Back from the exhibition operator. They want an attraction for reception counters and fair stands: a life-size female android bust on a stepped pedestal, with an armoured torso, no arms, and a soft, lifelike face and hair. It greets visitors, looks at them, listens and talks. They would take 50 a year.

**What it has to do**
- Seventeen separately driven movements: nod, tilt and turn of the head; jaw; both eyes together sideways and up/down; each upper lid; the lower lids together; inner and outer end of each brow; each mouth corner; each lip.
- From upright: nod 20° each way, tilt 15° each way, turn 50° each way, turning at 120°/s.
- Eyes: 25° to each side, 15° up and down. Either eye can wink alone.
- Mouth opens 18 mm between the front teeth.
- It must see the person in front of it, hear, and speak.

**Where it stands**
- Indoors, eight hours a day, with the public close by.
- At most 750 mm high in any pose, on a 500 x 500 mm footprint without the supply lead.
- At most 15 kg. Staff lift it onto the counter by the shoulders.
- Their counters have four M6 bolts coming up from below, on a 300 mm circle, at front, rear and both sides. The bolts stand up to 15 mm above the counter.

**Power and safety**
- They supply a 24 V, 240 W desk power unit with a two-pole GX20 plug. It must cope even if everything jams at once.
- An attendant behind the counter must be able to stop every drive with one push. The computer should keep running, so that there is no restart in front of guests.

**Service**
- Their technicians must reach the face's drives on site with hand tools. Nothing may be cut or glued to get in or to close up again.

Processes and suppliers are open.

The designer's answer:

## What the brief loads

I assume a 1.3 kg head with its mass centre 100 mm above and 15 mm ahead of the neck's pivot. At 25° of nod it asks 12.8 N × (100 sin 25° + 15 cos 25°) = 0.72 N m. At 20° of tilt it asks 0.44 N m. The skin's stretch comes on top. Eight hours a day means that this must be held continuously, so I count a servo at a third of its stall torque.

The bust weighs about 12 kg. Its nearest tipping edge runs through the feet, 115 mm from the axis, so it resists 118 N × 0.115 m = 13.6 N m. Loose on a counter, it tips at about 25 N of sideways push at eye height (542 mm). In public it has to be bolted down.

## Choices that shape the bust

| Question | Chosen | Alternative, and why it loses |
|---|---|---|
| Nod and tilt | Two servos in the chest push rods on a gimbal; both work on both axes | One servo per axis, stacked: 1 N m continuous against 0.72 before any skin pull, and each 40 x 37 mm case sits in the neck |
| Turn | Servo in the neck plate, universal joint at the pivot | Servo above the gimbal: its weight rides on the nod, and it takes the head's floor |
| Torso | Spine and ribs carry; the outer armour only covers | Load-bearing shell: removing it for service would take away the neck's support |
| Skin movement | Cords on drums | Push rods: each needs a straight path past 14 packed servos |
| Face fixing | Steel cups in the skin over magnets | Glue: has to be cut for service |
| Floor plate | 5 mm steel, about 3.9 kg | Aluminium: 2.6 kg lighter, and tips at about a fifth less push |

## A neck driven from the chest

Posts 46 mm apart carry a cross, and a cradle rocks on it. All three head axes meet at one point, 450 mm above the counter. The rods act 26.5 mm ahead of the pivot and 21.5 mm to each side, on 22 mm cranks.

| Axis | Needed | Continuous | Peak |
|---|---|---|---|
| Nod, two servos | 0.72 N m + skin | 2.4 | 7.2 |
| Tilt, two servos | 0.44 N m + skin | 1.95 | 5.9 |
| Turn | about 1.3 kg × (0.08 m)² × 21 /s² = 0.17 N m, to reach 120°/s in 0.1 s | 1.0 | 3.0 |
| Jaw | about 0.5 N m of cheek pull, estimated | 0.78 | 2.3 |

Two springs behind the pivot pull with about 4 N each on a 26.5 mm lever, which takes 0.2 N m off the forward weight.

Polyurethane buffers stop the nod at 28°, 3° past its driven end. With both servos stalled, the rods push 2 × 3 / 0.022 = 273 N. Nodding back, the buffer adds as much, so the two pitch bearings share 546 N, or 273 N each. At the worst crank angle I estimate 310 N, against a static rating of 350 N.

A crossed roller bearing, 20 x 36 x 8, carries the head's tilting moment in one short ring. A single universal joint doesn't turn evenly: at 25° of nod the head is up to 2.8° off, which the controller corrects.

## Eyes, jaw and skin

Each eye hangs on an upright pin above its centre, which leaves the centre free for its camera's lead. One servo pans both eyes through a tie bar, and another tilts their carrier. Each upper lid has its own servo.

The jaw servo's 10 mm arm drives a 23.3 mm lever: 1 N m × 2.33 = 2.3 N m.

Nine micro servos wind cords at a radius of 5.25 mm, which gives 0.18 / 0.00525 = 34 N at stall and 11 N continuously. Eight anchors slide in the face skull and two rockers push the lips. A cord only pulls, so the skin's own stretch brings everything back. Slots run 1.5 mm past each anchor's stroke, so that no servo is driven onto a stop.

Eleven magnets stand on anchors, rockers and jaw. The cup's wall takes the pull along the skin; the magnet only keeps the cup down.

## Pieces and how they are made

Fifty sets a year don't justify a hard mould for every cover.

| Pieces | Material | Process, and what it asks |
|---|---|---|
| Base covers, waist housing, chest frame, armour, shoulders | PA12 | Powder printed, painted; walls mostly 2.5 to 4 mm, brass inserts for threads |
| Face skull, rear cover, jaw, eye frame, anchors | PA12 | Powder printed; running bores reamed |
| Eyeballs, irises, lids, lashes, teeth, tongue | Resin | Resin printed, for fine surfaces |
| Floor plate, tray | Steel S235 | Laser cut, zinc plated; flat |
| Ribs, neck plate, head side plates, hem ring, bearing cap, waist links | Aluminium 5052-H32 | Laser cut; threads through the face only |
| Cheeks, posts, bridge, cross, cradle, head plate | Aluminium 6061-T6 | Milled; edge threads made in a jig |
| Spine; head bars | Aluminium 6063-T6; 6061-T6 | Sawn, drilled, tapped |
| Head and drive shafts; flat links | Stainless 303; 304 | Turned; laser cut with reamed eyes |
| Cord drums; skin cups | Acetal; stainless 430 | Turned in one chucking |
| Chest struts | Aluminium rod, copper sleeve, steel collar | Turned |
| Face and neck skin | Silicone | Moulded apart so that each leaves its mould, then bonded under the jaw |

Two printed tiers scatter across their 220 mm screw circle, so the deck has 3.8 mm holes for M3.

Bought: servos, bearings, universal joint, ball links, converters, relays, computer, cameras, microphones, loudspeakers, fans and wig. The power board and the servo board are our own.

## Power, stop and harness

With everything stalled, the neck takes 3 × 2.7 A × 12 V = 97 W, the face 15 A × 6 V = 90 W, logic at its limit 25 W and the loudspeakers' amplifier 5 W. That makes 217 W, so the converters must average a little over 90 %. I estimate 232 W at the inlet.

The stop button drops two relays in series, which feed the neck and face converters; logic has its own fused feed. With a single relay, one contact welded shut would leave the button stopping nothing. Each relay has a contact for each converter, which carries at most 97 W / (0.9 × 24 V) = 4.5 A of its rated 6 A.

The relays' contacts are forcibly guided: while one is welded shut, that relay's break contact can't close. The computer's start pulse reaches the coils only through both break contacts, so the drives can't restart unless both relays have dropped.

The head's harness is gripped only in the head and runs loose through an eye on the cradle. About 350 mm of it takes the 60° turn, or 171° per metre. Its leads end in plugs in the head.

## Building it and getting back in

1. Spine, tiers, wings and panels go on the floor plate. The converters enter through its hatch, and the tray with both boards closes it.
2. Waist, ribs, neck servos and chest frame follow, then the neck, its skin and the armour.
3. The head frame goes on with servos, eyes and jaw. The skull is screwed on, and each anchor's cord is drawn taut from outside and tied to it.
4. Cups, face and wig come last.

For service, the wig peels off its hook-and-loop, and the face pulls off its magnets and folds down like a hood. Eight small screws come out so that the cord loops lift off; two more free the rear cover, behind which the microphones unplug, and four the skull.

## Against the brief

| Target | Verdict |
|---|---|
| 17 movements | Met: 3 neck and 14 head servos |
| Nod 20°, tilt 15°, turn 50° | Met from upright: 25°, 20°, 60° |
| Turn at 120°/s | Servo runs at 270°/s unloaded; to be tested with skin |
| Eyes 25° and 15°; wink | Met: 30° and 20°; separate lids |
| Mouth 18 mm | Met: about 21 mm at 20° of jaw |
| See, hear, speak | Met: three cameras, two microphones, two loudspeakers |
| Height 750 mm | Met: about 661 mm in any pose |
| Footprint 500 x 500 mm | Met: 404 wide, 435 deep over latches and stop button |
| 15 kg | Met by estimate: 12 kg |
| Lift by the shoulders | 59 N a side, into gusseted side panels; to be tested |
| M6 bolts on 300 mm, up to 15 mm high | Met: tapped plate, 19 mm of room above the counter |
| 24 V, 240 W, all jammed | To be tested: 232 W by estimate leaves only 8 W; if the converters average under 90.4 %, the neck servos' current must be limited |
| One-push stop, computer stays on | Met: two relays in series, both checked at every start; button at the rear |
| Face service without cutting or glue | Met |
| Eight hours a day | To be tested: small servos, cords and skin |
| Public close by | Bolted down against tipping. Trapped fingers: not shown; the stalled jaw servo closes the front teeth with 2.3 N m / 0.065 m = 35 N, and this and the gap between chin and collar need a risk assessment before release |
| 50 a year | Met: no process needs larger batches |

Trade-offs I accept, and one point that stays open:
- There are no brakes. Without power the head sinks onto its buffers.
- The gimbal bearings have little margin in a double stall.
- At combined ends of nod, tilt, turn and jaw the chin reaches the collar; only the controller prevents it. This is the open point: after a stop the head sinks uncontrolled, so the neck's stops or the collar's edge must change to keep the two apart.
- The base's electronics come out from below, so the bust must first be unbolted.

design.py (build123d, millimetres) builds the pieces and their assembly, and ends with product, the parts list, where each made piece names the folder of its shop programs. Its other words: bodies: what moves as one, the first standing still; joins: how the copies of a body hold; joints: a tree, each at 0 in the pose drawn; stops: copies that meet at the end of a range; loops: pins that close a linkage; couples: gears, screws, belts and cables; springs: their two ends; cables: drawn only; order: each copy with the way it comes from, and how far; show: about six seconds of the product at work; slings: cloth or cord fast to two bodies; bends: pressed aside as the other moves; limbs: a latch, tab or flap that bends as part of its piece; yearly: how many are made in a year; spec: the ratings, loads, sizes and flows of such a product; drives: what moves each axis. Part 1 of 5:

FILE: design.py
"""Female android bust: a 17-axis head and neck on an armoured torso and a stepped base.

Pieces and places are drawn with x toward the robot's left and -y ahead of it; STAND turns the whole to face -x.
"""

import functools
import math
from bisect import bisect

from build123d import *


# ---- Base: profiles are (radius, z), plan outlines (radius, degrees from the front) ----
WALL = 3
FOOT_D, FOOT_H, FOOT_R, FOOT_ANGLES = 20, 4, 172, (36, 132)
FLOOR_R, FLOOR_T = 195, 5
FLOOR = FOOT_H + FLOOR_T  # top of the floor plate
TABLE_PCD, TABLE_ANGLES = 300, (0, 90, 180, 270)  # four M6 for bolting it to a table
TABLE_BOLT_ROOM = (7, 10)  # diameter and height of the room for a bolt's end above the floor plate
BASE_R, SKIRT_Z = 202, 3
TIER_R, LIP_R, LIP_Z, DECK_R, DECK_Z = 155, 165, (27, 33), 167, 42
FRONT_HALF, REAR_HALF, SEAM = 95, 130, 0.4
WING_TOP = [(BASE_R, 10), (BASE_R - 2, 12.5), (TIER_R + SEAM, 22)]
WING_PADS = [[(166, 45), (190, 45), (194, 49), (194, 78), (188, 78), (186, 72), (166, 72)], [(170, 103), (178, 93), (186, 94), (188, 88), (197, 90), (197, 132), (170, 122)]]
WING_LINE, GROOVE_DEEP = [(198, 30.5), (198, 30.8), (161, 39.4), (161, 39)], 0.8  # a seam beside the front panel; the depth of such lines
DECK_TOP = [(DECK_R, 49), (DECK_R - 3, 52), (118, 73)]
DECK_PADS = [[(146, 42), (165, 41), (165, 82), (146, 74)], [(146, 102), (165, 97), (165, 127), (146, 127)], [(122, 77), (146, 79), (146, 86), (122, 88)]]
DECK_BROW = [(124, -40), (156, -40), (156, -15), (143, -10), (143, 10), (156, 15), (156, 40), (124, 40)]
DECK_OVAL, DECK_SLOTS = (136, 27, 32, 13), [(152, 69), (158, 71), (160, 76), *[(156, a) for a in (46, 52, 58)], *[(r, a) for r in (152, 160) for a in (104, 110, 116)], (152, 122)]
DECK_DIMPLE, DECK_GROOVE = (129, 64), [(141, 104), (143.5, 104), (143.5, 116), (141, 116)]
TOP_TIER = [(121, 73), (121, 76), (100, 86), (88, 86), (84, 81)]
TOP_SLOTS, TOP_GROOVES, TOP_BLOCKS = (17, 23, 29, 74, 80, 86, 151, 157, 163), (92, 97, 102), range(-66, 67, 12)
PANEL_TOP = [(210, 9), (180, 56), (DECK_R + 1, 56)]
PANEL_LINES = [[(-81, 52), (-81, 24), (-74, 19), (74, 19), (81, 24), (81, 52)], [(-21, 48), (-21, 28), (21, 28), (21, 48)],
               [(-41, 52), (-41, 46), (-30, 40), (-30, 26), (-26, 23), (26, 23), (30, 26), (30, 40), (41, 46), (41, 52)]]  # x, z of the engraved frames
PANEL_SLOT, PANEL_LABEL, PANEL_LATCH, PANEL_GRIP = (57, 29, 19, 6), (50, 13.5, 44, 6), (13, 13, 11, 8), (0, 33, 32, 3.5)  # x, z, width, height
PANEL_DIMPLE, WING_DIMPLE, DIMPLE_D = (49, 47), (190, 75), 3  # x and z; radius and degrees
BAY_Y, BAY_HALF, BAY_Z = 195, 68, 31.5  # flat bay of the rear panel
STOP_X, JACK_X, JACK_D, JACK_WALL, PLUG_L, FAN, FAN_T, FAN_PITCH = -46, 46, 20, 2, 46, 40, 10, 32
LINK_X, LINK_FOOT, LINK_HEAD, LINK_T = 22, (-75, 93), (-100, 131), 5  # waist links: y and z of their ends


def polar(r, angle, z=0):
    return Vector(r * math.sin(math.radians(angle)), -r * math.cos(math.radians(angle)), z)


# Screws from below, for each cover of the base
WING_SCREWS = [(163, a) for a in (48, 85, 118)]
FRONT_SCREWS, REAR_SCREWS = [(179, a) for a in (-25, 25)], [(179, a) for a in (-145, 145)]
TIER_SCREWS, DECK_SCREWS = [(148, a) for a in (-110, -25, 25, 110)], [(135, a) for a in (-135, -45, 45, 135)]
TOP_SCREWS = [(110, a) for a in (-125, -50, 50, 125)]
TOP_SCREW_HOLE = 3.8  # for M3, with room for the scatter of two printed pieces across their 220 circle
TOP_INSERT_DEEP = 5.5  # holes for short inserts, under the top tier's sloping face
# Electrics on the floor plate
CONVERTER, CONVERTER_PITCH, CONVERTER_TAP = (58, 54, 24), 48, 6  # screwed on from below; each comes out through the hatch
CONVERTERS = {"Neck converter": Location((82, 32, FLOOR), 90), "Face converter": Location((-82, 32, FLOOR), 90), "Logic converter": Location((0, 104, FLOOR), 0)}
POWER_BOARD, POWER_AT, POWER_BOARD_HOLES = (110, 70), (62, -52), [(x, y) for x in (-51, 0, 51) for y in (-31, 31)]
STOP_RELAY, STOP_RELAYS = (40, 13, 24), [(18, -20), (18, -5)]  # size, and places from the power board's middle
COMPUTER, COMPUTER_HOLES, COMPUTER_AT = (85, 56), [(x, y) for x in (-39, 19) for y in (-24.5, 24.5)], (-77, -50)  # the usual 58 x 49 pattern, M2.5
USB_Y, USB_Z, USB_SHELL, USB_GRIP = (-18, 0), (5.6, 13.6), (12, 4.5, 12), (16, 8, 28)  # USB-A: places of the computer's sockets; width, height and length of a plug's parts
STANDOFF, PCB = 12, 1.6
HATCH, HATCH_Y, TRAY_T, TRAY_RIM, TRAY_PITCH = (244, 73), -52, 3, (10.5, 3), (255, 44)  # both boards come out from below, on a tray
BOARDS_Z = FOOT_H + STANDOFF
GLUE_GAP, BUSH_D, SMALL_BUSH_D = 0.1, 18, 10  # play of what is glued into a printed hole; holes for the cables' snap bushes


# ---- Torso ----
# Rows of a sculpted body: z, half width, y of front, y of back, y of the widest line, fullness of front and of back (2 is an ellipse)
TORSO = [(84, 92, -66, 108, 14, 2.2, 3), (100, 104, -85, 117, 14, 2.2, 3), (125, 114, -101, 125, 12, 2.25, 3), (160, 121, -110, 131, 10, 2.25, 3), (200, 128, -118, 136, 10, 2.25, 3),
         (240, 134, -128, 139, 10, 2.1, 3.2), (275, 136, -138, 141, 10, 1.95, 3.5), (310, 136, -145, 141, 10, 1.9, 3.6), (450, 134, -150, 141, 10, 1.9, 3.6)]
TORSO_LEVELS = [84, 94, 106, 122, 142, 165, 190, 215, 240, 265, 290, 320, 355, 400, 450]
# The slopes of chest, shoulders and back, which crease the torso: x, then y and z of ten points from front to back
SLOPES = [(0, -178, 228, -138, 272, -98, 330, -64, 382, -28, 422, 15, 438, 60, 420, 110, 365, 141, 295, 162, 228),
          (55, -168, 232, -124, 282, -83, 338, -56, 381, -25, 418, 13, 432, 55, 416, 105, 362, 137, 293, 160, 228),
          (92, -152, 240, -98, 300, -69, 343, -47, 380, -21, 411, 11, 424, 48, 411, 97, 358, 129, 291, 153, 228),
          (125, -128, 245, -78, 304, -55, 343, -41, 378, -19, 405, 9, 417, 43, 405, 86, 356, 115, 290, 142, 228),
          (150, -108, 245, -64, 304, -46, 343, -36, 376, -17, 401, 8, 412, 39, 400, 76, 354, 102, 290, 130, 228)]
UNDER = 4  # the lower layer of the armour lies this far under the upper one
CHEST = [(0, 329), (27, 331), (52, 339), (87, 298), (95, 277), (91, 270), (73, 266), (68, 217), (62, 175), (55, 150), (20, 143)]  # x, z
CHEST_SEAM = [(0, 460), (54, 460), (54, 341), (90, 299), (97, 281), (97, 250), (0, 250)]
CHEST_LINE = [(69, 259), (59, 205), (42, 199), (39, 176)]
CHEST_VENT, THROAT_VENT = (61.5, 302, 6, 2.5, (3, 4, 3)), (27, 368, 4.5, 2, (2, 3, 2))  # patches of small holes: x, z, pitch, diameter, and the holes in each row
CHEST_FINGER = [(170, 25, -0.5), (165, 33, -2.8)]  # it reaches from the chest over the flank's tip: z, degrees and depth of its two ends
YOKE = [(-150, 283), (-79, 283), (-66, 260), (-33, 275), (-20, 290), (40, 290), (56, 266), (80, 266), (80, 470), (-150, 470)]  # y, z
BACK_Y, BACK_Z, BACK_WALL = 81, 104, 2.5
SIDE_EDGE = [(-94, 301), (-87, 275), (-77, 243), (-66, 215), (-57, 170), (-52, 138)]  # y, z of the seam between side panel and chest frame
FLANK_VIEW = 35  # the flank's outline is drawn on a plane turned this far toward the front
FLANK = [(-42, 174), (-34, 189), (-21, 197), (-14, 160), (-4, 145), (21, 150), (7, 212), (19, 219), (28, 212), (50, 168), (85, 153), (110, 156), (124, 182), (150, 182), (150, 104), (100, 96), (60, 90), (5, 99), (-25, 129)]
BANDS = [(232, -47, 264), (205, -58, 241), (177, -30, 193)]  # ribs of the side panel: z at their lowest, y and z of their front tips
COLLAR = [(330, 82, -99, 72, -18, 2.4, 2.4), (380, 73, -88, 60, -18, 2.4, 2.4), (456, 62, -73, 48, -18, 2.4, 2.4)]
COLLAR_TOP = [(-100, 410), (-57, 429), (-15, 446), (70, 452), (70, 480), (-100, 480)]  # y, z
COLLAR_LIP, YOKE_DIMPLE = (1, 3.5), (281, 66)  # a lip runs along the collar's edge: its height and width; z and degrees from the front
THROAT = [(333, 20, -99, 53, -82), (385, 15, -75, 38, -61)]  # throat plate: z, then x and y of its crease and of its edge
THROAT_OUTLINE, THROAT_CORNER = [(58, 313), (37, THROAT[1][0])], 6  # x and z of its sides; radius of its upper corners
THROAT_BROW = [(-15, -16), (-15, -1), (-8, 9), (7, 12), (7, -16)]  # the recess round each of its screws, from that screw
CAMERA_AT, CAMERA_D, CAMERA_L = (0, -101, 336), 12, 16
STERNUM, STERNUM_AT, STERNUM_LEAN = [(15, 95), (29, 34), (18, 0)], (0, -112, 115), 9
STERNUM_DIMPLES, STERNUM_SCREWS = [(0, 32), (-12, 27), (12, 27), (-7, 15), (7, 15)], (50, 80)
# Button screws of the armour: z and degrees from the front
CHEST_SCREWS, YOKE_SCREWS, FLANK_SCREWS = [(279, 36), (188, 25)], [(293, 51), (279, 117)], [(201, 61), (163, 117)]
BACK_SCREWS = [(170, 133), (225, 130), (275, 129)]
FRAME_SCREWS = [(224, 49)]  # small heads beside the struts
SHOULDER, SHOULDER_OVAL, RING_X, RING_RIM = (10, 336), (66, 79), (106, 136), 7
RING_SEAMS, RING_SEAM = (0, 115, -115), 0.8  # degrees from the top; width and depth
YOKE_SLEEVE_X = 68  # from here outward the yoke slides over the shoulder ring
YOKE_END_X = RING_X[1] - 4  # above the ring's middle the yoke ends square here, with its full wall
DISC_AT, DISC_D, DISC_T, DISC_TURN, DISC_DROOP = (154, 0, 335), 96, 4, 10, 16
DISC_HOLES, DISC_HOLE_D, DISC_PCD = 8, 15, 64
SHOULDER_SCREWS, SPEAKER_D = [(42, a) for a in (0, 120, 240)], 57
STRUT_TOP, STRUT_FOOT, STRUT_D, STRUT_PIN = Vector(90, -104, 258), Vector(104, -74, 164), 11, 5
SLEEVE, STRUT_COLLAR = (18, 11, 60), (14, 72, 83)  # diameter, and from where to where along the strut
STRUT_BORE, SLEEVE_BEVEL, STRUT_COLLAR_BEVEL = STRUT_D + 0.1, 1.5, 0.5
# The frame inside
SPINE, SPINE_WALL, SPINE_Y, SPINE_PITCH = 40, 4, 30, 28
SPINE_PORT, SPINE_TAP, SPINE_WINDOW = 5, 18, 30  # screw ports, and the height where the harness enters
RIB_T, RIB_LOW, RIB_HIGH = 4, 160, 244
LOW_RIB, HIGH_RIB = [(42, -88), (100, -38), (104, 58), (62, 104)], [(62, -94), (108, -42), (112, 66), (70, 114)]
SIDE_FEET = {RIB_LOW: [(92, -26), (92, 46)], RIB_HIGH: [(92, -4), (92, 22)]}
CHEST_FEET = {RIB_LOW: [(28, -79)], RIB_HIGH: [(52, -85)]}
WAIST, WAIST_SCREW_R = 58, 24


# ---- Head: sizes from the neck pivot, with the head upright ----
PIVOT = Vector(0, -20, 450)
LEAN = 6
HEAD = [(-11, 11, -77, -46, -60, 2, 2), (-8, 21, -85, -30, -54, 2, 2), (-2, 32, -89.5, -4, -43, 2, 2), (8, 44, -92, 28, -27, 2.05, 2), (20, 53, -93.5, 48, -13, 2.1, 2.1),
        (32, 59, -95, 55, -5, 2.2, 2.1), (48, 64.5, -95.5, 60, 1, 2.4, 2.1), (66, 68.5, -94.5, 68, 6, 2.6, 2.2), (92, 71, -93, 79, 9, 2.75, 2.3), (112, 73, -95, 83, 9, 2.7, 2.3),
        (135, 72, -95, 82, 6, 2.55, 2.3), (160, 66, -86, 73, 0, 2.4, 2.2), (180, 52, -67, 55, -4, 2.2, 2.1), (194, 30, -42, 28, -7, 2, 2), (198, 16, -26, 10, -8, 2, 2)]
HEAD_LEVELS = [-11, -10.3, -9.3, -8, -6, -3.5, -1, 2, 5, 8, 11, 14, 16.5, *range(19, 23), *[23 + k for k in range(16)], 39.5, 41, 42.5, 44, 45.5, 47, 48.5, 50, 51.5, 53, 55, 57, 59, 61.5, 64,
               67, 70, 73, 76, 79, 82, 85, 88, 91, 94, 97, 100, 103, 106, 110, 115, 121, 128, 136, 144, 152, 160, 167, 174, 180, 185, 189, 193, 196, 198]
SKULL_LEVELS = [-11, -10, -8.5, -6.5, -4, -1, 2.5, 6.5, *range(11, 67, 5), 72, 79, 86, 94, 102, 111, 121, 131, 141, 150, 158, 165, 171, 177, 182, 186.5, 190.5, 193.5, 196, 198]
SKIN, SKULL = 2.5, 2  # walls
EYE_X, EYE_Y, EYE_Z, EYE_D, IRIS_D = 31, -74, 92, 26, 12
MOUTH_Z, MOUTH_W = 30, 44
NOSE = [(43, 0, 9), (46.5, 1.5, 8), (49.5, 6, 7.5), (53, 11.5, 9), (58, 15, 10.5), (63, 14.3, 10.5), (71, 10.5, 9.5), (80, 6.8, 9), (92, 3.2, 9), (103, 1.5, 10), (114, 0, 12)]  # z, height, half width
# Swellings of the face, on both sides: x, z, height, half width, half height
SWELLS = [(13.5, 55, 5, 4.8, 5.5), (36, 57, 4.5, 20, 21), (0, 4, 2, 16, 9), (36, 92, 2.8, 13, 11), (30, 111, 1.2, 18, 6), (4.5, 42, 0.5, 2.8, 5), (25, 31, -0.9, 3.5, 4)]
UPPER_LIP, LOWER_LIP = (4.5, 8.5), (5, 11)  # how far each stands out, and its height
MASK_Y, BEAD = 22, 2  # the face skin ends here under the wig, with a bead that snaps behind the skull
NECK_R, CHIN_Y = 46, -55  # ahead of this the skin goes with the jaw; from there to its bond at the throat it hangs free, and folds as the mouth opens
WIG = [(-130, 90, -88, 120, 0, 2.4, 2.8), (-25, 88, -88, 116, 0, 2.4, 2.8), (10, 79, -93, 103, 0, 2.4, 2.7), (50, 81, -101, 98, 0, 2.6, 2.6), (90, 85, -104, 102, 0, 2.75, 2.6), (120, 85, -105, 99, -2, 2.7, 2.5),
       (145, 80, -102, 90, -4, 2.55, 2.3), (170, 70, -92, 76, -7, 2.4, 2.2), (190, 54, -73, 55, -9, 2.2, 2.1), (204, 32, -46, 28, -9, 2, 2), (211, 1, -10, -8, -9, 2, 2)]
CROWN_Y, CAP_Z = -9, 135  # the hair falls from the crown, and leaves the head at this level
# Locks from the front round to the back: degrees and z where each begins, then of its tip
LOCKS = [(0, 103, 2, 100), (4, 103, 6, 100), (8, 104, 10, 100), (12, 106, 14, 102), (16, 112, 18, 104), (20, 107, 22, 102), (24, 105, 26, 100), (28, 101, 30, 94), (32, 94, 34, 84),
         (36, 80, 42, 2), (44, 30, 47, 20), (50, 29, 53, 23), (56, 34, 59, 18), (63, 50, 67, 40),
         (72, 50, 77, None), (81, -45, 85, None), (89, -35, 93, None), (98, 10, 103, -12), (108, -2, 114, -13), (120, -5, 126, -19), (132, -10, 138, -25), (144, -15, 150, -29), (156, -18, 162, -32), (168, -20, 174, -33)]
LONG_TIPS = {1: [(87, -70, 362), (90, -63, 367), (91, -52, 384)], -1: [(-76, -97, 330), (-82, -88, 338), (-86, -66, 368)]}  # where the long locks end on the yokes


# ---- Servos: the ears' underside lies on z = 0, the output is on z, and the case's long end points to -x ----
# length, width, length over the ears, pitch of the holes along and across, hole, top, bottom, axis from the near end, collar diameter and height, spline diameter, top and teeth
STANDARD = dict(length=40.4, width=20, ears=54.5, pitch=(49.5, 10), hole=4.4, up=10, down=26.7, near=10.1, collar=(13, 1.6), spline=(5.9, 15, 25))
MICRO = dict(length=22.8, width=12.2, ears=32.3, pitch=(27.8, 0), hole=2, up=6.8, down=15.9, near=6.1, collar=(11.6, 4), spline=(4.8, 13.8, 21))
EAR_T, BIG_ARM_TOP, SMALL_ARM_TOP, ARM_R = 2.5, 16, 15, 14
ARM_SCREW = (3.8, 1)  # the head of an arm's screw, and how far it stands out
PIN_D, PIN_SHOULDER, LINK_W, LINK_THICK, LINK_EYE = 3, 2, 6, 1.5, 3.05  # shoulder screws, and the flat links that turn on them
JAW_PIN_D, JAW_LINK_W, JAW_LINK_EYE, JAW_ARM = 4, 8, 4.05, 10

# ---- Neck: sizes from the pivot ----
PITCH_RANGE, ROLL_RANGE, YAW_RANGE = 25, 20, 60
NECK_PLATE_Z, NECK_PLATE_T, NECK_PLATE = -100, 5, [(0, -65), (76, -24), (76, 36), (36, 70)]
NECK_ROWS = [(-100, 62, -47, 58, 6, 2, 2.1), (-88, 58, -47, 55, 3, 2, 2.1), (-72, 53, -47, 52, 1, 2, 2), (-50, 47, -46, 47, 0, 2, 2), (-25, NECK_R, -NECK_R, NECK_R, 0, 2, 2),
             *[(z, r, -r, NECK_R, 0, 2, 2) for z in range(0, 37, 6) for r in [math.sqrt(NECK_R ** 2 - z ** 2)]]]
NECK_LEVELS = (-100, -94, -87, -79, -70, -60, -49, -37, -25, -14, -5, 2, 8, 13, 18, 23, 28, 33)
NAPE_Z, NAPE_HALF, NAPE_GAP, NECK_SEAM, HEM = 30, 30, 2.5, 0.5, 2  # the nape's tab and its hook-and-loop; the bond line to the face; the lip under the neck plate
HEM_RING_T, HEM_LAND, HEM_LUG = 3, 6.5, 10  # a ring clamps the neck skin's flange onto the plate: its thickness, how far it reaches in from the rim, and its lugs
HEM_SCREW, HEM_SCREWS = (4, 5), [(0, -54.5), (69, -12), (62, 40), (0, 64.5)]  # shoulder screws, so that the ring squeezes the 2.5 flange to 2 and no further
NECK_TOP = [(-60, -14), (-32, 6), (-5, 20), (22, 21), (31, NAPE_Z), (60, NAPE_Z)]  # y, z: the neck's skin ends just inside the head
LINER = (86, 4, 72)  # diameter, wall, height
CHEEK_X, CHEEK_T, CHEEK_Y, CHEEK_SCREWS = 42, 8, (-30, 40), (-18, 30)
CHEEK_HOLES = [(side * (CHEEK_X + CHEEK_T / 2), PIVOT.Y + y) for side in (1, -1) for y in CHEEK_SCREWS]
GIMBAL_BEARING, JAW_BEARING = (4, 11, 4, 12.5, 1, 0.4), (4, 9, 4, 10.3, 1, 0.4)  # F694 and F684: bore, outside, width, flange and its thickness, and how far the inner ring stands out
BEARING_GRIP = 0.01  # interference of a pressed ring
GIMBAL_SEAT = GIMBAL_BEARING[1] - BEARING_GRIP
POST_X, POST_T, POST_FOOT, POST_HEAD, POST_SCREW, POST_DOWEL = 23, 8, 26, 16, 7, (3, 10)
GIMBAL_PIN, END_FLOAT = (4, 5), 0.2  # shoulder screws, which bear on the cross and leave the bearings unclamped; play along each axis
RING_FACE = POST_X - GIMBAL_BEARING[4] - GIMBAL_BEARING[5]
CROSS_HALF, CROSS_T, CROSS_BORE = RING_FACE - END_FLOAT / 2, 10, 30
CRADLE_HALF, LEG_T, CRADLE_UNDER, CRADLE_BOSS = 17, 7, 18, 42
BELLY_R, BELLY_FLANK = 11, 24  # each leg ends in an arc about the roll axis, so that it meets its buffer at the same nod whatever the roll; the slope of its flanks
YAW_BEARING, YAW_BEARING_Z, CAP_T, CAP_L, CAP_SCREWS = (20, 36, 8), 20, 2.5, 47, (28, 40)
YAW_ROLLERS, YAW_TOP = (27.7, 2.1), YAW_BEARING_Z + YAW_BEARING[2]  # their circle, and the depth of their track
CAP_NIP = 0.2  # the split outer ring stands this proud of the cradle, and the cap clamps it
CRADLE_TOP, YAW_SEAT = YAW_TOP - CAP_NIP, YAW_BEARING[1] + 0.02  # the ring slips in
BUMPER, BUMPER_X = (6, 2), 18  # under the cradle: they land on the posts at the ends of the roll
# The cradle's legs land on two buffers 3 degrees past the driven nod. Both rod servos stalled (7.6 N m) press a buffer with 290 N, and a gimbal bearing with 310 of its 350 N at most
NOD_STOP, BUFFER_SLOPE, BUFFER, BUFFER_STUD = PITCH_RANGE + 3, 30, (10, 6), (4, 6)  # degrees; slope of their seats; diameter and height; thread and its length
BRIDGE_Z, BRIDGE_END, BRIDGE_ARM, BRIDGE_BORE = (-38, -24), 20, (18, 40), 10  # the bridge between the posts, which carries them: its width at the posts; width and length of its arms
BRIDGE_SCREWS, BRIDGE_TAP, BUFFER_TAP = [(5, -32), (-5, -32)], 9.5, 7.5  # y and z; depths of its threads
FLANGE_D, FLANGE_Z, FLANGE_PCD, PILOT = 42, (33, 38), 32, (12, 2)
JOINT_D, JOINT_HALF, SHAFT_D, SHAFT_DEEP, SET_Z, FLAT = 16, 20, 8, 10, 14.5, 3.5  # universal joint, DIN 808
COUPLER_Z, COUPLER_PLAY = (20, 30), 1  # the bore in the yaw servo's hub; the drive shaft stays clear of its floor, and finds its own height
BALL_D, BALL_W, BALL_SHANK, ROD_L, CRANK_R = 7, 9, 20, 145, 22
ROD_X, ROD_Y = CRADLE_HALF + BALL_W / 2, -POST_X - LEG_T / 2
SPRING_D, SPRING_WIRE, SPRING_PIN, SPRING_LOW_Z = 7, 0.7, (4, 6), -84
POST_TAP, SPRING_TAP, CRADLE_TAP, BAR_TAP, LEAD_IN = 8, 6, 8, 5, 0.4  # depths of blind threads, and the chamfer of a shaft's end
GUIDE_EYE, GUIDE_WALL, GUIDE_H, GUIDE_Z, GUIDE_SCREW_X = (14, 9.4), 1.5, 7, 9, 12.5  # the harness runs loose through an eye on the cradle's rear leg
HARNESS_HOLE, AIR_HOLE = (0, 28), (20, 24.5, 14)  # x, y and diameter: the head's fan draws its air up the neck

# ---- Inside the head: y and z from the pivot ----
PLATE_X, PLATE_T, HEAD_PLATE_Y, HEAD_PLATE_T = 27, 2, (-26, 18), 8
HEAD_PLATE_SCREWS = (0, 12)
CLIP_D, CLIP_W, CLIP_T, CLIP_X = 8, 10, 1.2, 12  # a P-clip grips the harness on a bar in the head
SIDE_PLATE = [(-27, 37), (17, 37), (28, 51), (46, 56), (50, 100), (50, 148), (0, 150), (-10, 166), (-64, 166), (-64, 150), (-54, 128), (-42, 106), (-42, 62), (-63, 60), (-63, 46), (-36, 46)]
BAR, BARS = 8, {"front": (-58, 158), "middle": (-2, 140), "rear": (44, 140), "harness": (38, 99)}
BAR_BOARD_X, BAR_SKULL_X = 20, 10
SERVO_BOARD, SERVO_BOARD_Y, SPACER = (52, 53), 21, 3
BOARD_Z = BARS["rear"][1] + BAR / 2 + SPACER
USB_BOARD, USB_BOARD_HOLES, USB_BOARD_SOCKET = (18, 28), [(6, 11), (-6, -11)], 4.7
USB_BOARDS = {"USB hub": ((36, 119), (-9, -3, 3, 9)), "Microphone board": ((14, 119), (-9, 0, 9))}  # on the right plate: y and z, and the places of the sockets
HEAD_FAN = Plane((0, 65, 102), x_dir=(1, 0, 0), z_dir=(0, -1, 0))  # it blows out under the hair, below the wig's cap
LEAD_HOLES = {1: [(-8, 100), (38, 122)], -1: [(-8, 100)]}
# Face servos on the side plates: side, y, z, whether the output points outward, and the way of the case's long end (y, z)
BACKWARD, UPWARD, DOWNWARD = (1, 0), (0, 1), (0, -1)
FACE_SERVOS = {"left inner brow": (1, -32, 156, False, BACKWARD), "right inner brow": (-1, -32, 156, False, BACKWARD), "left outer brow": (1, -40, 139, True, BACKWARD), "right outer brow": (-1, -40, 139, True, BACKWARD),
               "left mouth corner": (1, -28, 93, True, DOWNWARD), "right mouth corner": (-1, -28, 93, True, DOWNWARD), "upper lip": (1, -18, 57, False, BACKWARD),
               "lower lids": (-1, 19, 60, False, UPWARD), "lower lip": (-1, 36, 82, False, DOWNWARD),
               "left lid": (1, -22, 123, False, BACKWARD), "right lid": (-1, -22, 123, False, BACKWARD), "eye tilt": (-1, -18, 56, False, BACKWARD)}
JAW_SERVO = (1, 17, 80, True, UPWARD)
DRUM_D, DRUM_CORE, DRUM_Z, GROOVE = 15, 10, (11.3, 15.3), 1.5
DRUM_BORE, DRUM_KNOT = 4.7, (5.7, 1.2)  # pressed onto the spline; radius and diameter of the hole from the groove through the outer flange, behind which the cord is knotted
JAW_HINGE, JAW_PIN, JAW_LINK, JAW_RANGE = (-19, 42), (4, 38), 38, 20
BRANCH_X, BRANCH_W, JAW_LEVER, JAW_SHELF = (30.4, 38), 14, (33, 10), 17  # the lever: x of its inner face, and its width
BRACKET_Y, BRACKET_Z, BRACKET_SCREWS, BRACKET_SKULL_X = (-62, -46), (47, 58), [(-57, 52.5), (-49.5, 52.5)], 17
AXLE_D, AXLE_BORE, AXLE_L, EYE_BACK, EYE_PIN, PIN_BORE, ROCKER_BORE = 3, 3.1, 32, 5, (3, 10), 3.05, 2.2
AXLE_SEAT, AXLE_LOCK, AXLE_INSERT = 3.05, (2, 5), (2, 4)  # the axle slides in dry, and a set screw in an insert locks it in the bracket's post
EYE_ARM, EYE_BOSS, EYE_PIN_Z = (2, 5), (7, 8), 2.5  # an eye hangs above its middle, which its camera's lead has to itself: z of the arm; diameter and top of the boss; foot of the pin
EYE_LEAD, LEAD_CLIP, LEAD_CLIP_TURN = 1.5, (18, 25), 35  # that lead, and the groove that holds it on the carrier: x and y, and degrees inward
REAM = 0.02  # holes for axle, pins and jaw bearings are drawn this much small; they print smaller still, and are reamed to size
PRINT_GAP = 0.3  # on each side of a printed piece that slides or swings between two others
TILT_RANGE, PAN_RANGE, TILT_ARM, TILT_LINK = 20, 30, 22, 56
PAN_Y, LEVER_Z, CARRIER_T, CARRIER_SCREWS = 29, -7.5, 3, [(2.5, 11), (-2.5, 11)]
PAN_LIFT = 2  # a spacer keeps the tie bar off the pan arm's screw
LID_R, LID_SHUT, LID_RANGE, LID_SPAN, LID_ARM, LID_ARM_AT, LID_LINK = (13.5, 14.5), -20, 45, 68, 17, 98, 49
LID_POSE = {1: 38, -1: 0}
LID_HUB, LID_CUP = 6.4, (17, 13, 21)  # the hub flares into a cup round the eyeball: diameter, and x of its ends
LID_CORNER = 13  # a bore this wide blunts the shell's edge at the outer corner
LASH_T, LASH_R = 1.6, 17.5
ALMOND = (-14.5, -1, 14.5, 1.2, 7.8, -6)  # the eye's opening: inner corner, outer corner, top and bottom
EYE_CAMERA, CAMERA_FRONT = (4.5, 8), 12.5
# Skin anchors: z and degrees from the front of the peg, slant of the stroke from upright, stroke, and whether the shoe leads the peg (1) or trails it
ANCHORS = {"inner brow": (113, 12, 0, 7, 1), "outer brow": (113, 33, 0, 7, 1), "lower lid": (72, 31, 0, 3, -1), "mouth corner": (32, 27, 40, 10, 1)}
OVERTRAVEL = 1.5  # each slot goes on past the stroke by 16 degrees of its drum, so that no servo is driven onto a stop
SHOE_PEG, SHOE_W, SHOE_TOP, PAD_TOP, PAD_BOTTOM = 8, 7.2, -5, -6.8, -8.8
TONGUE_W, TONGUE_ENDS, KEEPER_Y, CORD_Y = 3.6, (-5, 5.4), 3.4, -3.2  # along an anchor: its tongue, the screw that keeps it in its slot, and the cord's hole
BOLLARD, KNOT_HOLE = (3.6, 0.8), 1.8  # a cord ends in a tied loop round a bollard of this diameter and height; loop and knot pass the holes in anchor and skull
# The face unbuttons: eleven steel buttons are bonded into undercut sockets of the skin, with silicone adhesive on primer. Each is a cup over a magnet
# that stands on an anchor, a lip rocker or the jaw. The cup's wall takes the pull along the skin, and the magnet keeps it down
MAGNET, MAGNET_SEAT, BUTTON_GAP = (3, 3), 1, 0.1  # diameter and length; how deep it is glued in; the gap under a button's rim
BUTTON_NECK, BUTTON_D, BUTTON_T, BUTTON_BOSS = (4.8, 1.7), 7, 1, 9.2
BUTTON_BORE = (MAGNET[0] + 0.1, MAGNET[1] - MAGNET_SEAT - BUTTON_GAP)
LIP_PIVOTS, LIP_PAD, LIP_TAIL, LIP_RANGE = {"upper lip": (-84, 52), "lower lip": (-82.5, 9)}, (-7.7, -15), (4, 8), 19
TEETH_FRONT, TEETH, TEETH_SCREWS = -85, (8, 6.5, 7, 6.5, 7), [(9, -64), (-9, -64)]
EAR_AT, MIC_D, EAR_CANAL = (8, 78), 6, 4


# ======== Sculpting ========
MIN = (Align.CENTER, Align.CENTER, Align.MIN)
MAX = (Align.CENTER, Align.CENTER, Align.MAX)
SIDES = (1, -1)  # the robot's left and right


def sin(degrees):
    return math.sin(math.radians(degrees))


def cos(degrees):
    return math.cos(math.radians(degrees))


def curve(rows, t):
    """The row at t, on smooth curves that pass through the rows and never overshoot them."""
    k = min(max(bisect([r[0] for r in rows], t) - 1, 0), len(rows) - 2)
    a, b = rows[k], rows[k + 1]
    h = b[0] - a[0]
    s = min(max((t - a[0]) / h, 0), 1)

    def slope(j, i):
        p, q = ((rows[n + 1][i] - rows[n][i]) / (rows[n + 1][0] - rows[n][0]) for n in (max(j - 1, 0), min(j, len(rows) - 2)))
        return 2 * p * q / (p + q) if p * q > 0 else 0

    return [(1 + 2 * s) * (1 - s) ** 2 * a[i] + s * (1 - s) ** 2 * h * slope(k, i) + s * s * (3 - 2 * s) * b[i] + s * s * (s - 1) * h * slope(k + 1, i) for i in range(1, len(a))]


def row_at(rows, z, inset=0):
    """The section at z of the surface that lies inset under that of the rows."""
    row = curve(rows, z)
    if inset:
        near = [(curve(rows, z + inset * sin(a)), inset * cos(a)) for a in range(-80, 81, 5)]
        row[:3] = min(r[0] - d for r, d in near), max(r[1] + d for r, d in near), min(r[2] - d for r, d in near)
    return row


def on_row(row, z, angle):
    """The point of a section at an angle from the front, toward +x."""
    half, front, back, mid, full_front, full_back = row
    s, c = sin(angle), cos(angle)
    n, depth = (full_front, mid - front) if c > 0 else (full_back, back - mid)
    k = (abs(s) ** n + abs(c) ** n) ** (-1 / n)
    return Vector(half * s * k, mid - depth * c * k, z)


def surface(rows, z, angle, inset=0, across=None):
    """The plane that touches a sculpted body, inset under its surface; its y points uphill."""
    at = lambda dz, da: on_row(curve(rows, z + dz), z + dz, angle + da)
    along = (at(0, 0.5) - at(0, -0.5)).normalized()
    out = along.cross(at(0.5, 0) - at(-0.5, 0)).normalized()
    return Plane(at(0, 0) - out * inset, x_dir=along, z_dir=out)


def sculpted(rows, levels, inset=0, relief=None, count=18, crowd=0):
    """A smooth solid through sections at the levels. relief(x, z) raises its front; crowd draws the points toward the front."""
    half = [180 * ((1 - crowd) * k / count + crowd * (k / count) ** 3) for k in range(count + 1)]
    angles = [-a for a in half[:0:-1]] + half[:-1]
    wires = []
    for z in levels:
        row = row_at(rows, z, inset)
        points = [on_row(row, z, a) for a in angles]
        if relief:
            points = [p - Vector(0, relief(p.X, z) * min(max(cos(a), 0) * 3, 1), 0) for p, a in zip(points, angles)]
        wires.append(Wire([Edge.make_spline(points, periodic=True, parameters=list(range(len(points) + 1)))]))
    return Solid.make_loft(wires)


def prism(plane, points, start, end, radius=0):
    """A polygon in a plane, drawn along its normal from start to end, with rounded corners."""
    face = Face(Wire.make_polygon([plane.offset(start).from_local_coords(tuple(p)) for p in points]))
    if radius:
        face = face.fillet_2d(radius, face.vertices())
    return Solid.extrude(face, plane.z_dir * (end - start))


def rod(plane, d, start, end):
    """A cylinder along a plane's normal."""
    return Solid.make_cylinder(d / 2, abs(end - start), plane.offset(min(start, end)))


def block(x, y, z):
    """A box between two values on each axis."""
    return Solid.make_box(abs(x[1] - x[0]), abs(y[1] - y[0]), abs(z[1] - z[0]), Plane((min(x), min(y), min(z))))


FRONT = Plane(origin=(0, 0, 0), x_dir=(1, 0, 0), z_dir=(0, -1, 0))  # outlines in x and z, drawn toward the front
SIDE = Plane.YZ  # outlines in y and z, drawn toward the left


def bell(t):
    return math.exp(-t * t)


def mouth_line(x):
    return MOUTH_Z + 1.6 * (x / (MOUTH_W / 2)) ** 2 - 0.7 * bell(x / 4) if abs(x) < MOUTH_W / 2 + 4 else MOUTH_Z + 2.2


def face_relief(x, z):
    """How far nose, cheeks, lids, lips and chin stand out from the plain head."""
    height, half = curve(NOSE, z)
    out = height * (0.8 * bell(x / half) + 0.2 * bell(x / 17))
    out += sum(h * bell((side * x - at) / w) * bell((z - level) / t) for at, level, h, w, t in SWELLS for side in SIDES)
    fade, up = max(1 - (x / (MOUTH_W / 2 + 1)) ** 2, 0), z - mouth_line(x)
    for (proud, tall), way in ((UPPER_LIP, 1), (LOWER_LIP, -1)):
        tall *= 0.35 + 0.65 * fade - 0.12 * bell(x / 3) * (way > 0)
        t = way * up / tall
        out += proud * fade ** 1.3 * (bell((t - 0.5) / 0.38) if t < 0.5 else 0.6 * bell((t - 0.5) / 0.7) + 0.4 * bell(((t - 0.5) / 0.5) ** 2))
    return out


def nose_hollow(x, z):
    height, half = curve(NOSE, z - 2.5)
    return 0.85 * height * bell(x / (half - 0.5)) + sum(0.6 * h * bell((side * x - at) / w) * bell((z - level) / t) for at, level, h, w, t in SWELLS[1:3] for side in SIDES)


@functools.cache
def face_body():
    return sculpted(HEAD, HEAD_LEVELS, 0, face_relief, 44, 0.7)


def head_levels(inset):
    return [HEAD[0][0] + inset + (z - HEAD[0][0]) * (1 - 2 * inset / (HEAD[-1][0] - HEAD[0][0])) for z in SKULL_LEVELS]


@functools.cache
def head_body(inset):
    return sculpted(HEAD, head_levels(inset), inset)


# ======== Standard and bought parts ========
HEADS = {"ISO4762": {2: (3.8, 2, 1.5), 2.5: (4.5, 2.5, 2), 3: (5.5, 3, 2.5), 4: (7, 4, 3), 6: (10, 6, 5)},
         "ISO10642": {2.5: (5.6, 1.55, 1.5), 3: (6.72, 1.86, 2)},
         "ISO7380": {2.5: (4.7, 1.4, 1.5), 3: (5.7, 1.65, 2), 4: (7.6, 2.2, 2.5), 5: (9.5, 2.75, 3), 6: (10.5, 3.3, 4)}}  # head diameter, height and key


def socket(key, top, deep):
    with BuildSketch(Plane.XY.offset(top)) as hexagon:
        RegularPolygon(key / 2, 6, major_radius=False)
    extrude(hexagon.sketch, amount=-deep, mode=Mode.SUBTRACT)


@functools.cache
def make_screw(kind, d, length):
    head, high, key = HEADS[kind][d]
    with BuildPart() as screw:
        if kind == "ISO7380":
            with BuildSketch(Plane.XZ):
                with BuildLine():
                    Polyline((0.4 * head / 2 + 0.2, high), (0, high), (0, 0), (head / 2, 0), (head / 2, 0.15 * high))
                    RadiusArc((head / 2, 0.15 * high), (0.4 * head / 2 + 0.2, high), -0.65 * head)
                make_face()
            revolve()
        elif kind == "ISO10642":
            Cone(d / 2, head / 2, high, align=MAX)
        else:
            Cylinder(head / 2, high, align=MIN)
        Cylinder(d / 2, length, align=MAX)
        socket(key, 0 if kind == "ISO10642" else high, 0.55 * high)
    return screw.part


@functools.cache
def make_tapping_screw(d, length, head=4.2, high=1.8):
    with BuildPart() as screw:
        add(Solid.revolve(Face(Wire.make_polygon([(r, 0, z) for r, z in [(0, -length), (0.2, -length), (d / 2, 0.8 * d - length), (d / 2, 0), (head / 2, 0), (head / 2, 0.5 * high), (1.4, high), (0, high)]])), 360, Axis.Z))
        with Locations((0, 0, high)):
            Box(2.2, 0.5, 1.6, mode=Mode.SUBTRACT)
            Box(0.5, 2.2, 1.6, mode=Mode.SUBTRACT)
    return screw.part


def make_set_screw(d, length):
    with BuildPart() as screw:
        Cylinder(d / 2, length, align=MAX)
        socket({2: 0.9, 4: 2}[d], 0, 1.5)
    return screw.part


def make_shoulder_screw(d, shoulder, thread, length):
    """Its shoulder bears on z = 0."""
    with BuildPart() as screw:
        Cylinder(thread / 2, length, align=MAX)
        Cylinder(d / 2, shoulder, align=MIN)
        add(rod(Plane.XY, d + 2, shoulder, shoulder + 0.6 * d))
        socket(d / 2, shoulder + 0.6 * d, 0.4 * d)
    return screw.part


@functools.cache
def make_insert(d, length):
    with BuildPart() as insert:
        Cylinder((d + 1) / 2, length, align=MAX)
        Cylinder(d / 2, length, align=MAX, mode=Mode.SUBTRACT)
    return insert.part


def make_dowel(d, length):
    with BuildPart() as pin:
        Cylinder(d / 2, length, align=MIN)
        chamfer(pin.edges().filter_by(GeomType.CIRCLE), d / 10)
    return pin.part


def make_threaded_rod():
    with BuildPart() as stud:
        Cylinder(2, ROD_L - BALL_SHANK, align=MAX)
    return stud.part


def make_foot(d, high):
    with BuildPart() as foot:
        Cone(0.42 * d, d / 2, high, align=MAX)
    return foot.part


def make_hexagon(d, across, high, collar=0):
    """A standoff or a nut; a lock nut has a collar."""
    with BuildPart() as nut:
        with BuildSketch():
            RegularPolygon(across / 2, 6, major_radius=False)
        extrude(amount=high)
        if collar:
            with Locations((0, 0, high)):
                Cone(0.47 * across, 0.4 * across, collar, align=MIN)
        add(rod(Plane.XY, d, 0, high + collar), mode=Mode.SUBTRACT)
    return nut.part


def make_harness_clip():
    """Drawn shut; the harness runs along y above the origin."""
    loop = FRONT.shift_origin((0, 0, CLIP_D / 2 + CLIP_T))
    with BuildPart() as clip:
        with BuildSketch(), Locations(((CLIP_X + 5) / 2, 0)):
            Rectangle(CLIP_X + 5, CLIP_W)
        extrude(amount=2 * CLIP_T)
        add(rod(loop, CLIP_D + 2 * CLIP_T, -CLIP_W / 2, CLIP_W / 2))
        add([rod(loop, CLIP_D, -CLIP_W, CLIP_W), rod(upright((CLIP_X, 0)), 3.4, 0, 5)], mode=Mode.SUBTRACT)
    return clip.part


def make_bearing_inner(bearing):
    bore, _, width, _, _, proud = bearing
    return bush(5.6, bore, width + 2 * proud)


def make_bearing_outer(bearing):
    _, outside, width, flange, thick, proud = bearing
    with BuildPart() as ring:
        add([rod(Plane.XY, outside, proud, proud + width), rod(Plane.XY, flange, proud, proud + thick)])
        add(rod(Plane.XY, 5.7, 0, 10), mode=Mode.SUBTRACT)
    return ring.part


def make_buffer():
    """It stands on z = 0."""
    with BuildPart() as buffer:
        Cylinder(BUFFER[0] / 2, BUFFER[1], align=MIN)
        fillet(buffer.edges().sort_by(Axis.Z)[-1], 0.5)
        Cylinder(BUFFER_STUD[0] / 2, BUFFER_STUD[1], align=MAX)
    return buffer.part


def make_magnet():
    with BuildPart() as magnet:
        Cylinder(MAGNET[0] / 2, MAGNET[1], align=MIN)
        chamfer(magnet.edges().filter_by(GeomType.CIRCLE), 0.2)
    return magnet.part


def yaw_ring(d, way):
    (circle, track), width = YAW_ROLLERS, YAW_BEARING[2]
    r, gap = circle / 2, 0.25 * way
    with BuildPart() as ring:
        add(turned([(d / 2, 0), (r + gap, 0), (r + gap, width / 2 - track), (r + gap + track, width / 2), (r + gap, width / 2 + track), (r + gap, width), (d / 2, width)]))
        chamfer([e for e in ring.edges().filter_by(GeomType.CIRCLE) if abs(e.radius - d / 2) < 0.01], LEAD_IN)
    return ring.part


def make_yaw_bearing_inner():
    return yaw_ring(YAW_BEARING[0], -1)


def make_yaw_bearing_outer():
    return yaw_ring(YAW_BEARING[1], 1)


def ear_holes(servo):
    middle, (along, across) = servo["near"] - servo["length"] / 2, servo["pitch"]
    return sorted(set(corners((middle, 0), (along, across))))


def make_servo_case(servo):
    middle, (collar, high) = servo["near"] - servo["length"] / 2, servo["collar"]
    with BuildPart() as case:
        with BuildSketch(Plane.XY.offset(-servo["down"])), Locations((middle, 0)):
            RectangleRounded(servo["length"], servo["width"], 1)
        extrude(amount=servo["down"] + servo["up"])
        with BuildSketch():
            with Locations((middle, 0)):
                RectangleRounded(servo["ears"], servo["width"], 1)
            with Locations(*ear_holes(servo)):
                Circle(servo["hole"] / 2, mode=Mode.SUBTRACT)
        extrude(amount=EAR_T)
        with Locations((0, 0, servo["up"])):
            Cylinder(collar / 2, high, align=MIN)
            with Locations((-0.55 * collar, 0)):
                Cylinder(collar / 4, high, align=MIN)
        add(rod(Plane.XY, servo["spline"][0] + 0.1, servo["up"] + high - 4, 20), mode=Mode.SUBTRACT)
    return case.part


def output_shaft(servo):
    add(rod(Plane.XY, servo["spline"][0], servo["up"] + servo["collar"][1] - 4, servo["spline"][1]))


def make_servo_spline():
    d, top, teeth = MICRO["spline"]
    with BuildPart() as output:
        output_shaft(MICRO)
        with Locations((0, 0, top)), PolarLocations(d / 2, teeth):
            Box(0.5, 0.3, 2.6, align=MAX, mode=Mode.SUBTRACT)
        add(rod(Plane.XY, 2, top - 5, top), mode=Mode.SUBTRACT)
    return output.part


def make_servo_arm(servo, reach, top, thick, thread):
    """The output with a bought aluminium arm, screwed onto its spline."""
    hub = servo["spline"][0] + 3.2
    with BuildPart() as arm:
        output_shaft(servo)
        with BuildSketch(Plane.XY.offset(top - thick)):
            Circle(hub / 2)
            with Locations((reach / 2, 0)):
                SlotCenterToCenter(reach, 2.5 * thread)
            with Locations((reach, 0)):
                Circle(thread / 2, mode=Mode.SUBTRACT)
        extrude(amount=thick)
        add(rod(Plane.XY, ARM_SCREW[0], top, top + ARM_SCREW[1]))
    return arm.part


def make_servo_hub():
    """The yaw servo's output with its hub for an 8 mm shaft."""
    low, high = COUPLER_Z
    with BuildPart() as hub:
        output_shaft(STANDARD)
        add(rod(Plane.XY, JOINT_D, 12, high))
        add([rod(Plane.XY, SHAFT_D, low, high), rod(SIDE.shift_origin((0, 0, (low + high) / 2)), 4, 0, 10)], mode=Mode.SUBTRACT)
    return hub.part


def make_joint_yoke():
    with BuildPart() as yoke:
        add(rod(Plane.XY, JOINT_D, -4, JOINT_HALF) & rod(SIDE, 6, -10, 10).fuse(block((-10, 10), (-3, 3), (0, 10)), block((-10, 10), (-10, 10), (9, JOINT_HALF))))
        add([block((-4.6, 4.6), (-10, 10), (-5, 9)), rod(SIDE, 3.05, -10, 10), rod(Plane.XY, SHAFT_D, JOINT_HALF - SHAFT_DEEP, JOINT_HALF), rod(FRONT.shift_origin((0, 0, SET_Z)), 4, 0, 10)], mode=Mode.SUBTRACT)
    return yoke.part


def make_joint_block():
    with BuildPart() as centre:
        Box(9, 9, 6)
        add([rod(SIDE, 3, -7.5, 7.5), rod(FRONT, 3, -7.5, 7.5)])
    return centre.part


def make_link_eye():
    """Ball link: the bolt lies along x, the shank points to -z."""
    with BuildPart() as eye:
        add([rod(SIDE, 10, -1.7, 1.7), block((-1.7, 1.7), (-2.5, 2.5), (-9, 0)), rod(Plane.XY, 6.5, -BALL_SHANK, -9)])
        Sphere(BALL_D / 2 + 0.03, rotation=(0, 90, 0), mode=Mode.SUBTRACT)
        add(rod(Plane.XY, 4, -BALL_SHANK, -BALL_SHANK / 2), mode=Mode.SUBTRACT)
    return eye.part


def make_link_ball():
    with BuildPart() as ball:
        Sphere(BALL_D / 2, rotation=(0, 90, 0))
        add(rod(SIDE, 4.2, -BALL_W / 2, BALL_W / 2))
        add(rod(SIDE, 3, -5, 5), mode=Mode.SUBTRACT)
    return ball.part


def make_spring(length):
    """An extension spring as fitted, between the middles of its two crossed loops."""
    r = (SPRING_D - SPRING_WIRE) / 2
    with BuildPart() as spring:
        add(rod(Plane.XY, SPRING_D, r - 0.2, length - r + 0.2) - rod(Plane.XY, SPRING_D - 2 * SPRING_WIRE, 0, length))
        for z, plane in ((0, SIDE), (length, FRONT)):
            at, way = plane.shift_origin((0, 0, z)), 1 if z == 0 else -1
            add(rod(at, SPRING_D, -SPRING_WIRE / 2, SPRING_WIRE / 2).fuse(at.location * block((-r - 0.2, r + 0.2), (way * 1.5, way * (r + 0.5)), (-SPRING_WIRE / 2, SPRING_WIRE / 2))) - rod(at, SPRING_D - 2 * SPRING_WIRE, -1, 1))
    return spring.part


def make_snap_bush(d, length):
    """Its flange lies on z = 0."""
    with BuildPart() as snap:
        Cylinder(d / 2, length, align=MAX)
        Cylinder(d / 2 + 1.5, 1, align=MIN)
        Cylinder(d / 2 - 1, 4 * length, mode=Mode.SUBTRACT)
    return snap.part


def make_converter():
    length, width, high = CONVERTER
    with BuildPart() as case:
        Box(length, width, high, align=MIN)
        with Locations((0, 0, high)), GridLocations(0, 6, 1, 8):
            Box(length, 3, 8, mode=Mode.SUBTRACT)
        with GridLocations(CONVERTER_PITCH, 0, 2, 1):
            Cylinder(1.5, CONVERTER_TAP, align=MIN, mode=Mode.SUBTRACT)
    return case.part

def make_computer():
    with BuildPart() as computer:
        with BuildSketch():
            RectangleRounded(*COMPUTER, 3)
            with Locations(*COMPUTER_HOLES):
                Circle(1.375, mode=Mode.SUBTRACT)
        extrude(amount=PCB)
        add([block((-28, 6), (-16, 14), (PCB, 9)), *[block((25, 42.5), (y - 7, y + 7), (PCB, 17)) for y in (-18, 0, 18)], block((-35.5, 15.5), (22, 27), (PCB, 10))])  # heat sink, sockets, header
        add([block((x, x + 2), (-16, 14), (9, 18)) for x in range(-28, 6, 4)])
        with Locations(*[usb_socket(y, z) for y in USB_Y for z in USB_Z]):
            Box(USB_SHELL[0] + 0.05, USB_SHELL[1] + 0.05, USB_SHELL[2], align=MAX, mode=Mode.SUBTRACT)
    return computer.part


def usb_socket(y, z):
    return Plane((COMPUTER[0] / 2, y, z), x_dir=(0, 1, 0), z_dir=(1, 0, 0))


def make_usb_plug():
    """The socket's mouth lies on z = 0."""
    with BuildPart() as plug:
        Box(*USB_SHELL, align=MAX)
        with BuildSketch():
            RectangleRounded(*USB_GRIP[:2], 2)
        extrude(amount=USB_GRIP[2])
    return plug.part


def make_usb_board(sockets):
    """A bought board with its chip, and 4-way 1.25 sockets at places along it."""
    with BuildPart() as board:
        add(bare_board(USB_BOARD, USB_BOARD_HOLES, 2.7))
        with Locations((0, 0, PCB)):
            with Locations(*[(0, y) for y in sockets]):
                Box(6.8, 3.5, USB_BOARD_SOCKET, align=MIN)
            with Locations((6.2, 0)):
                Box(4, 4, 1, align=MIN)
    return board.part


def make_fan():
    """It blows toward -z."""
    with BuildPart() as fan:
        with BuildSketch():
            RectangleRounded(FAN, FAN, 3)
            Circle(18.7, mode=Mode.SUBTRACT)
            with GridLocations(FAN_PITCH, FAN_PITCH, 2, 2):
                Circle(1.75, mode=Mode.SUBTRACT)
        extrude(amount=FAN_T)
        Cylinder(10.5, 9, align=MIN)
        with PolarLocations(14.5, 3, 30):
            Box(10, 2, 2, align=MIN)
        with Locations((0, 0, 6)), PolarLocations(14, 7):
            Box(7.6, 8, 0.8, rotation=(35, 0, 0))
    return fan.part


def make_panel_part(d, behind, front):
    """A socket or button for a hole of d, with two solder tags: front is the rest of its profile."""
    with BuildPart() as part:
        add(turned([(0, -behind), (d / 2, -behind), *front]))
        with GridLocations(0, 7.6, 1, 2), Locations((0, 0, -behind)):
            Box(2.4, 0.5, 5, align=MAX)
    return part.part


def make_stop_button():
    return make_panel_part(16, 28, [(8, 0), (10, 0), (10, 5), (7, 5), (7, 13), (15, 13), (15, 22), (11, 26), (0, 27)])


def make_supply_socket():
    """GX20: its flange lies behind the panel, on z = 0."""
    return make_panel_part(JACK_D, 8.5, [(10, -2.5), (12, -2.5), (12, 0), (10, 0), (10, 13), (8.5, 13), (8.5, 0.5), (0, 0.5)])


def make_supply_plug():
    with BuildPart() as plug:
        add(turned([(0, 1), (8.35, 1), (8.35, 13), (10, 13), (10, 4.5), (11.75, 4.5), (11.75, 17), (10.5, 17), (10.5, 31), (7, 37), (7, PLUG_L), (0, PLUG_L)]))
    return plug.part


def make_speaker():
    with BuildPart() as speaker:
        add(turned([(0, -17), (14.5, -17), (14.5, -9), (22.5, -9), (26.5, -2), (SPEAKER_D / 2, -2), (SPEAKER_D / 2, 0), (25, 0), (8, -6.5), (0, -4.5)]))
    return speaker.part


def make_capsule(d, length):
    """A camera or microphone: it looks along +z from z = 0."""
    with BuildPart() as capsule:
        Cylinder(d / 2, length, align=MAX)
        Cone(d / 4, d / 3, d / 15, align=MAX, mode=Mode.SUBTRACT)
    return capsule.part


def bare_board(size, holes, hole):
    with BuildPart() as board:
        with BuildSketch():
            Rectangle(*size)
            with Locations(*holes):
                Circle(hole / 2, mode=Mode.SUBTRACT)
        extrude(amount=PCB)
    return board.part


SERVO_BOARD_HOLES = [(side * BAR_BOARD_X, BARS[bar][0] - SERVO_BOARD_Y) for side in SIDES for bar in ("rear", "middle")]


def make_stop_relay():
    with BuildPart() as relay:
        Box(*STOP_RELAY, align=MIN)
    return relay.part


def make_power_board():
    return bare_board(POWER_BOARD, POWER_BOARD_HOLES, 3.2)


def make_servo_board():
    return bare_board(SERVO_BOARD, SERVO_BOARD_HOLES, 2.7)


# ======== Base ========
def turned(points):
    """A profile of (radius, z) revolved about z."""
    return Solid.revolve(Face(Wire.make_polygon([(0, r, z) for r, z in points])), 360, Axis.Z)


def layer(top, rise, depth):
    """A ring that follows the profile top, from rise above it to depth below."""
    return turned([(r, z + rise) for r, z in top] + [(r, z - depth) for r, z in top[::-1]])


def plan(points, side=1):
    """An upright prism on an outline of (radius, degrees); points on one radius are joined by an arc."""
    at = lambda r, a: polar(r, side * a)
    edges = [Edge.make_three_point_arc(at(*p), at(p[0], (p[1] + q[1]) / 2), at(*q)) if p[0] == q[0] else Edge.make_line(at(*p), at(*q)) for p, q in zip(points, points[1:] + points[:1])]
    return Solid.extrude(Face(Wire(edges)), (0, 0, 100))


def upright(at, z=0):
    return Plane((*tuple(at)[:2], z))


def insert_bosses(places, z, top, deep=7):
    """Bosses that stand on the level z, each with the hole for an M3 insert."""
    add([rod(upright(polar(*p)), 10, z, top) for p in places])
    add([rod(upright(polar(*p)), 4, z, z + deep) for p in places], mode=Mode.SUBTRACT)


def corners(at, pitch):
    return [(at[0] + i * pitch[0] / 2, at[1] + j * pitch[1] / 2) for i in SIDES for j in SIDES]


def both(points):
    """Points (x, ...) on the left and on the right."""
    return [(side * p[0], *p[1:]) for side in SIDES for p in points]


def symmetric(points):
    """The whole outline of its left half."""
    return list(points) + [(-x, y) for x, y in points[::-1] if x]


COVER_SCREWS = [polar(r, side * a) for side in SIDES for r, a in WING_SCREWS] + [polar(*p) for p in FRONT_SCREWS + REAR_SCREWS + TIER_SCREWS + DECK_SCREWS]
SPINE_HOLES = corners((0, SPINE_Y), (SPINE_PITCH, SPINE_PITCH))
BOARD_HOLES = {d: [(at[0] + x, at[1] + y) for x, y in holes] for d, at, holes in ((3, POWER_AT, POWER_BOARD_HOLES), (2.5, COMPUTER_AT, COMPUTER_HOLES))}
TRAY_HOLES, CLEARANCE = corners((0, HATCH_Y), TRAY_PITCH), {2.5: 2.9, 3: 3.4}
CONVERTER_HOLES = [tuple((at * Pos(side * CONVERTER_PITCH / 2, 0)).position)[:2] for at in CONVERTERS.values() for side in SIDES]
TABLE_HOLES = [tuple(polar(TABLE_PCD / 2, a))[:2] for a in TABLE_ANGLES]
FLOOR_TAPS = [(3, p) for p in TRAY_HOLES] + [(6, p) for p in TABLE_HOLES]


def make_floor_plate():
    with BuildPart() as plate:
        with BuildSketch():
            Circle(FLOOR_R)
            for d, places in ((3.4, COVER_SCREWS + CONVERTER_HOLES), (6.6, SPINE_HOLES)):
                with Locations(*places):
                    Circle(d / 2, mode=Mode.SUBTRACT)
            for d, at in FLOOR_TAPS:
                with Locations(at):
                    Circle(d / 2, mode=Mode.SUBTRACT)
            with Locations((0, -112)), GridLocations(14, 0, 7, 1):  # air inlet
                SlotOverall(30, 6, rotation=90, mode=Mode.SUBTRACT)
            with Locations((0, HATCH_Y)):
                RectangleRounded(*HATCH, 4, mode=Mode.SUBTRACT)
        extrude(amount=FLOOR_T)
    return plate.part


def make_tray():
    with BuildPart() as tray:
        with BuildSketch(), Locations((0, HATCH_Y)):
            RectangleRounded(*[size + 2 * rim for size, rim in zip(HATCH, TRAY_RIM)], 5)
        extrude(amount=TRAY_T)
        for d, places in ((3, BOARD_HOLES[3] + TRAY_HOLES), (2.5, BOARD_HOLES[2.5])):
            with Locations(*[Plane((*p, 0), z_dir=(0, 0, -1)) for p in places]):
                CounterSinkHole(CLEARANCE[d] / 2, HEADS["ISO10642"][d][0] / 2, counter_sink_angle=90)
    return tray.part


@functools.cache
def make_left_wing():
    inner = TIER_R + SEAM
    with BuildPart() as wing:
        add(turned([(BASE_R, SKIRT_Z), *WING_TOP, (inner, FLOOR), (inner + WALL, FLOOR), (inner + WALL, 18), (188, 12), (188, FLOOR), (FLOOR_R + 1, FLOOR), (FLOOR_R + 1, SKIRT_Z)]))
        add([layer(WING_TOP[1:], 2, 1) & plan(pad) for pad in WING_PADS])
        add(prism(Plane.XY, [(FRONT_HALF + SEAM, -220), (220, -220), (220, 220), (REAR_HALF + SEAM, 220), (REAR_HALF + SEAM, 0), (FRONT_HALF + SEAM, 0)], 0, 50), mode=Mode.INTERSECT)
        add(layer(WING_TOP[1:], 1, GROOVE_DEEP) & plan(WING_LINE), mode=Mode.SUBTRACT)
        add(rod(upright(polar(*WING_DIMPLE)), DIMPLE_D, curve(WING_TOP[:0:-1], WING_DIMPLE[0])[0] + 0.5, 30), mode=Mode.SUBTRACT)
        insert_bosses(WING_SCREWS, FLOOR, 18.5)
    return wing.part


def mirrored(part):
    with BuildPart() as other:
        add(part)
        mirror(about=Plane.YZ, mode=Mode.REPLACE)
    return other.part


def make_right_wing():
    return mirrored(make_left_wing())
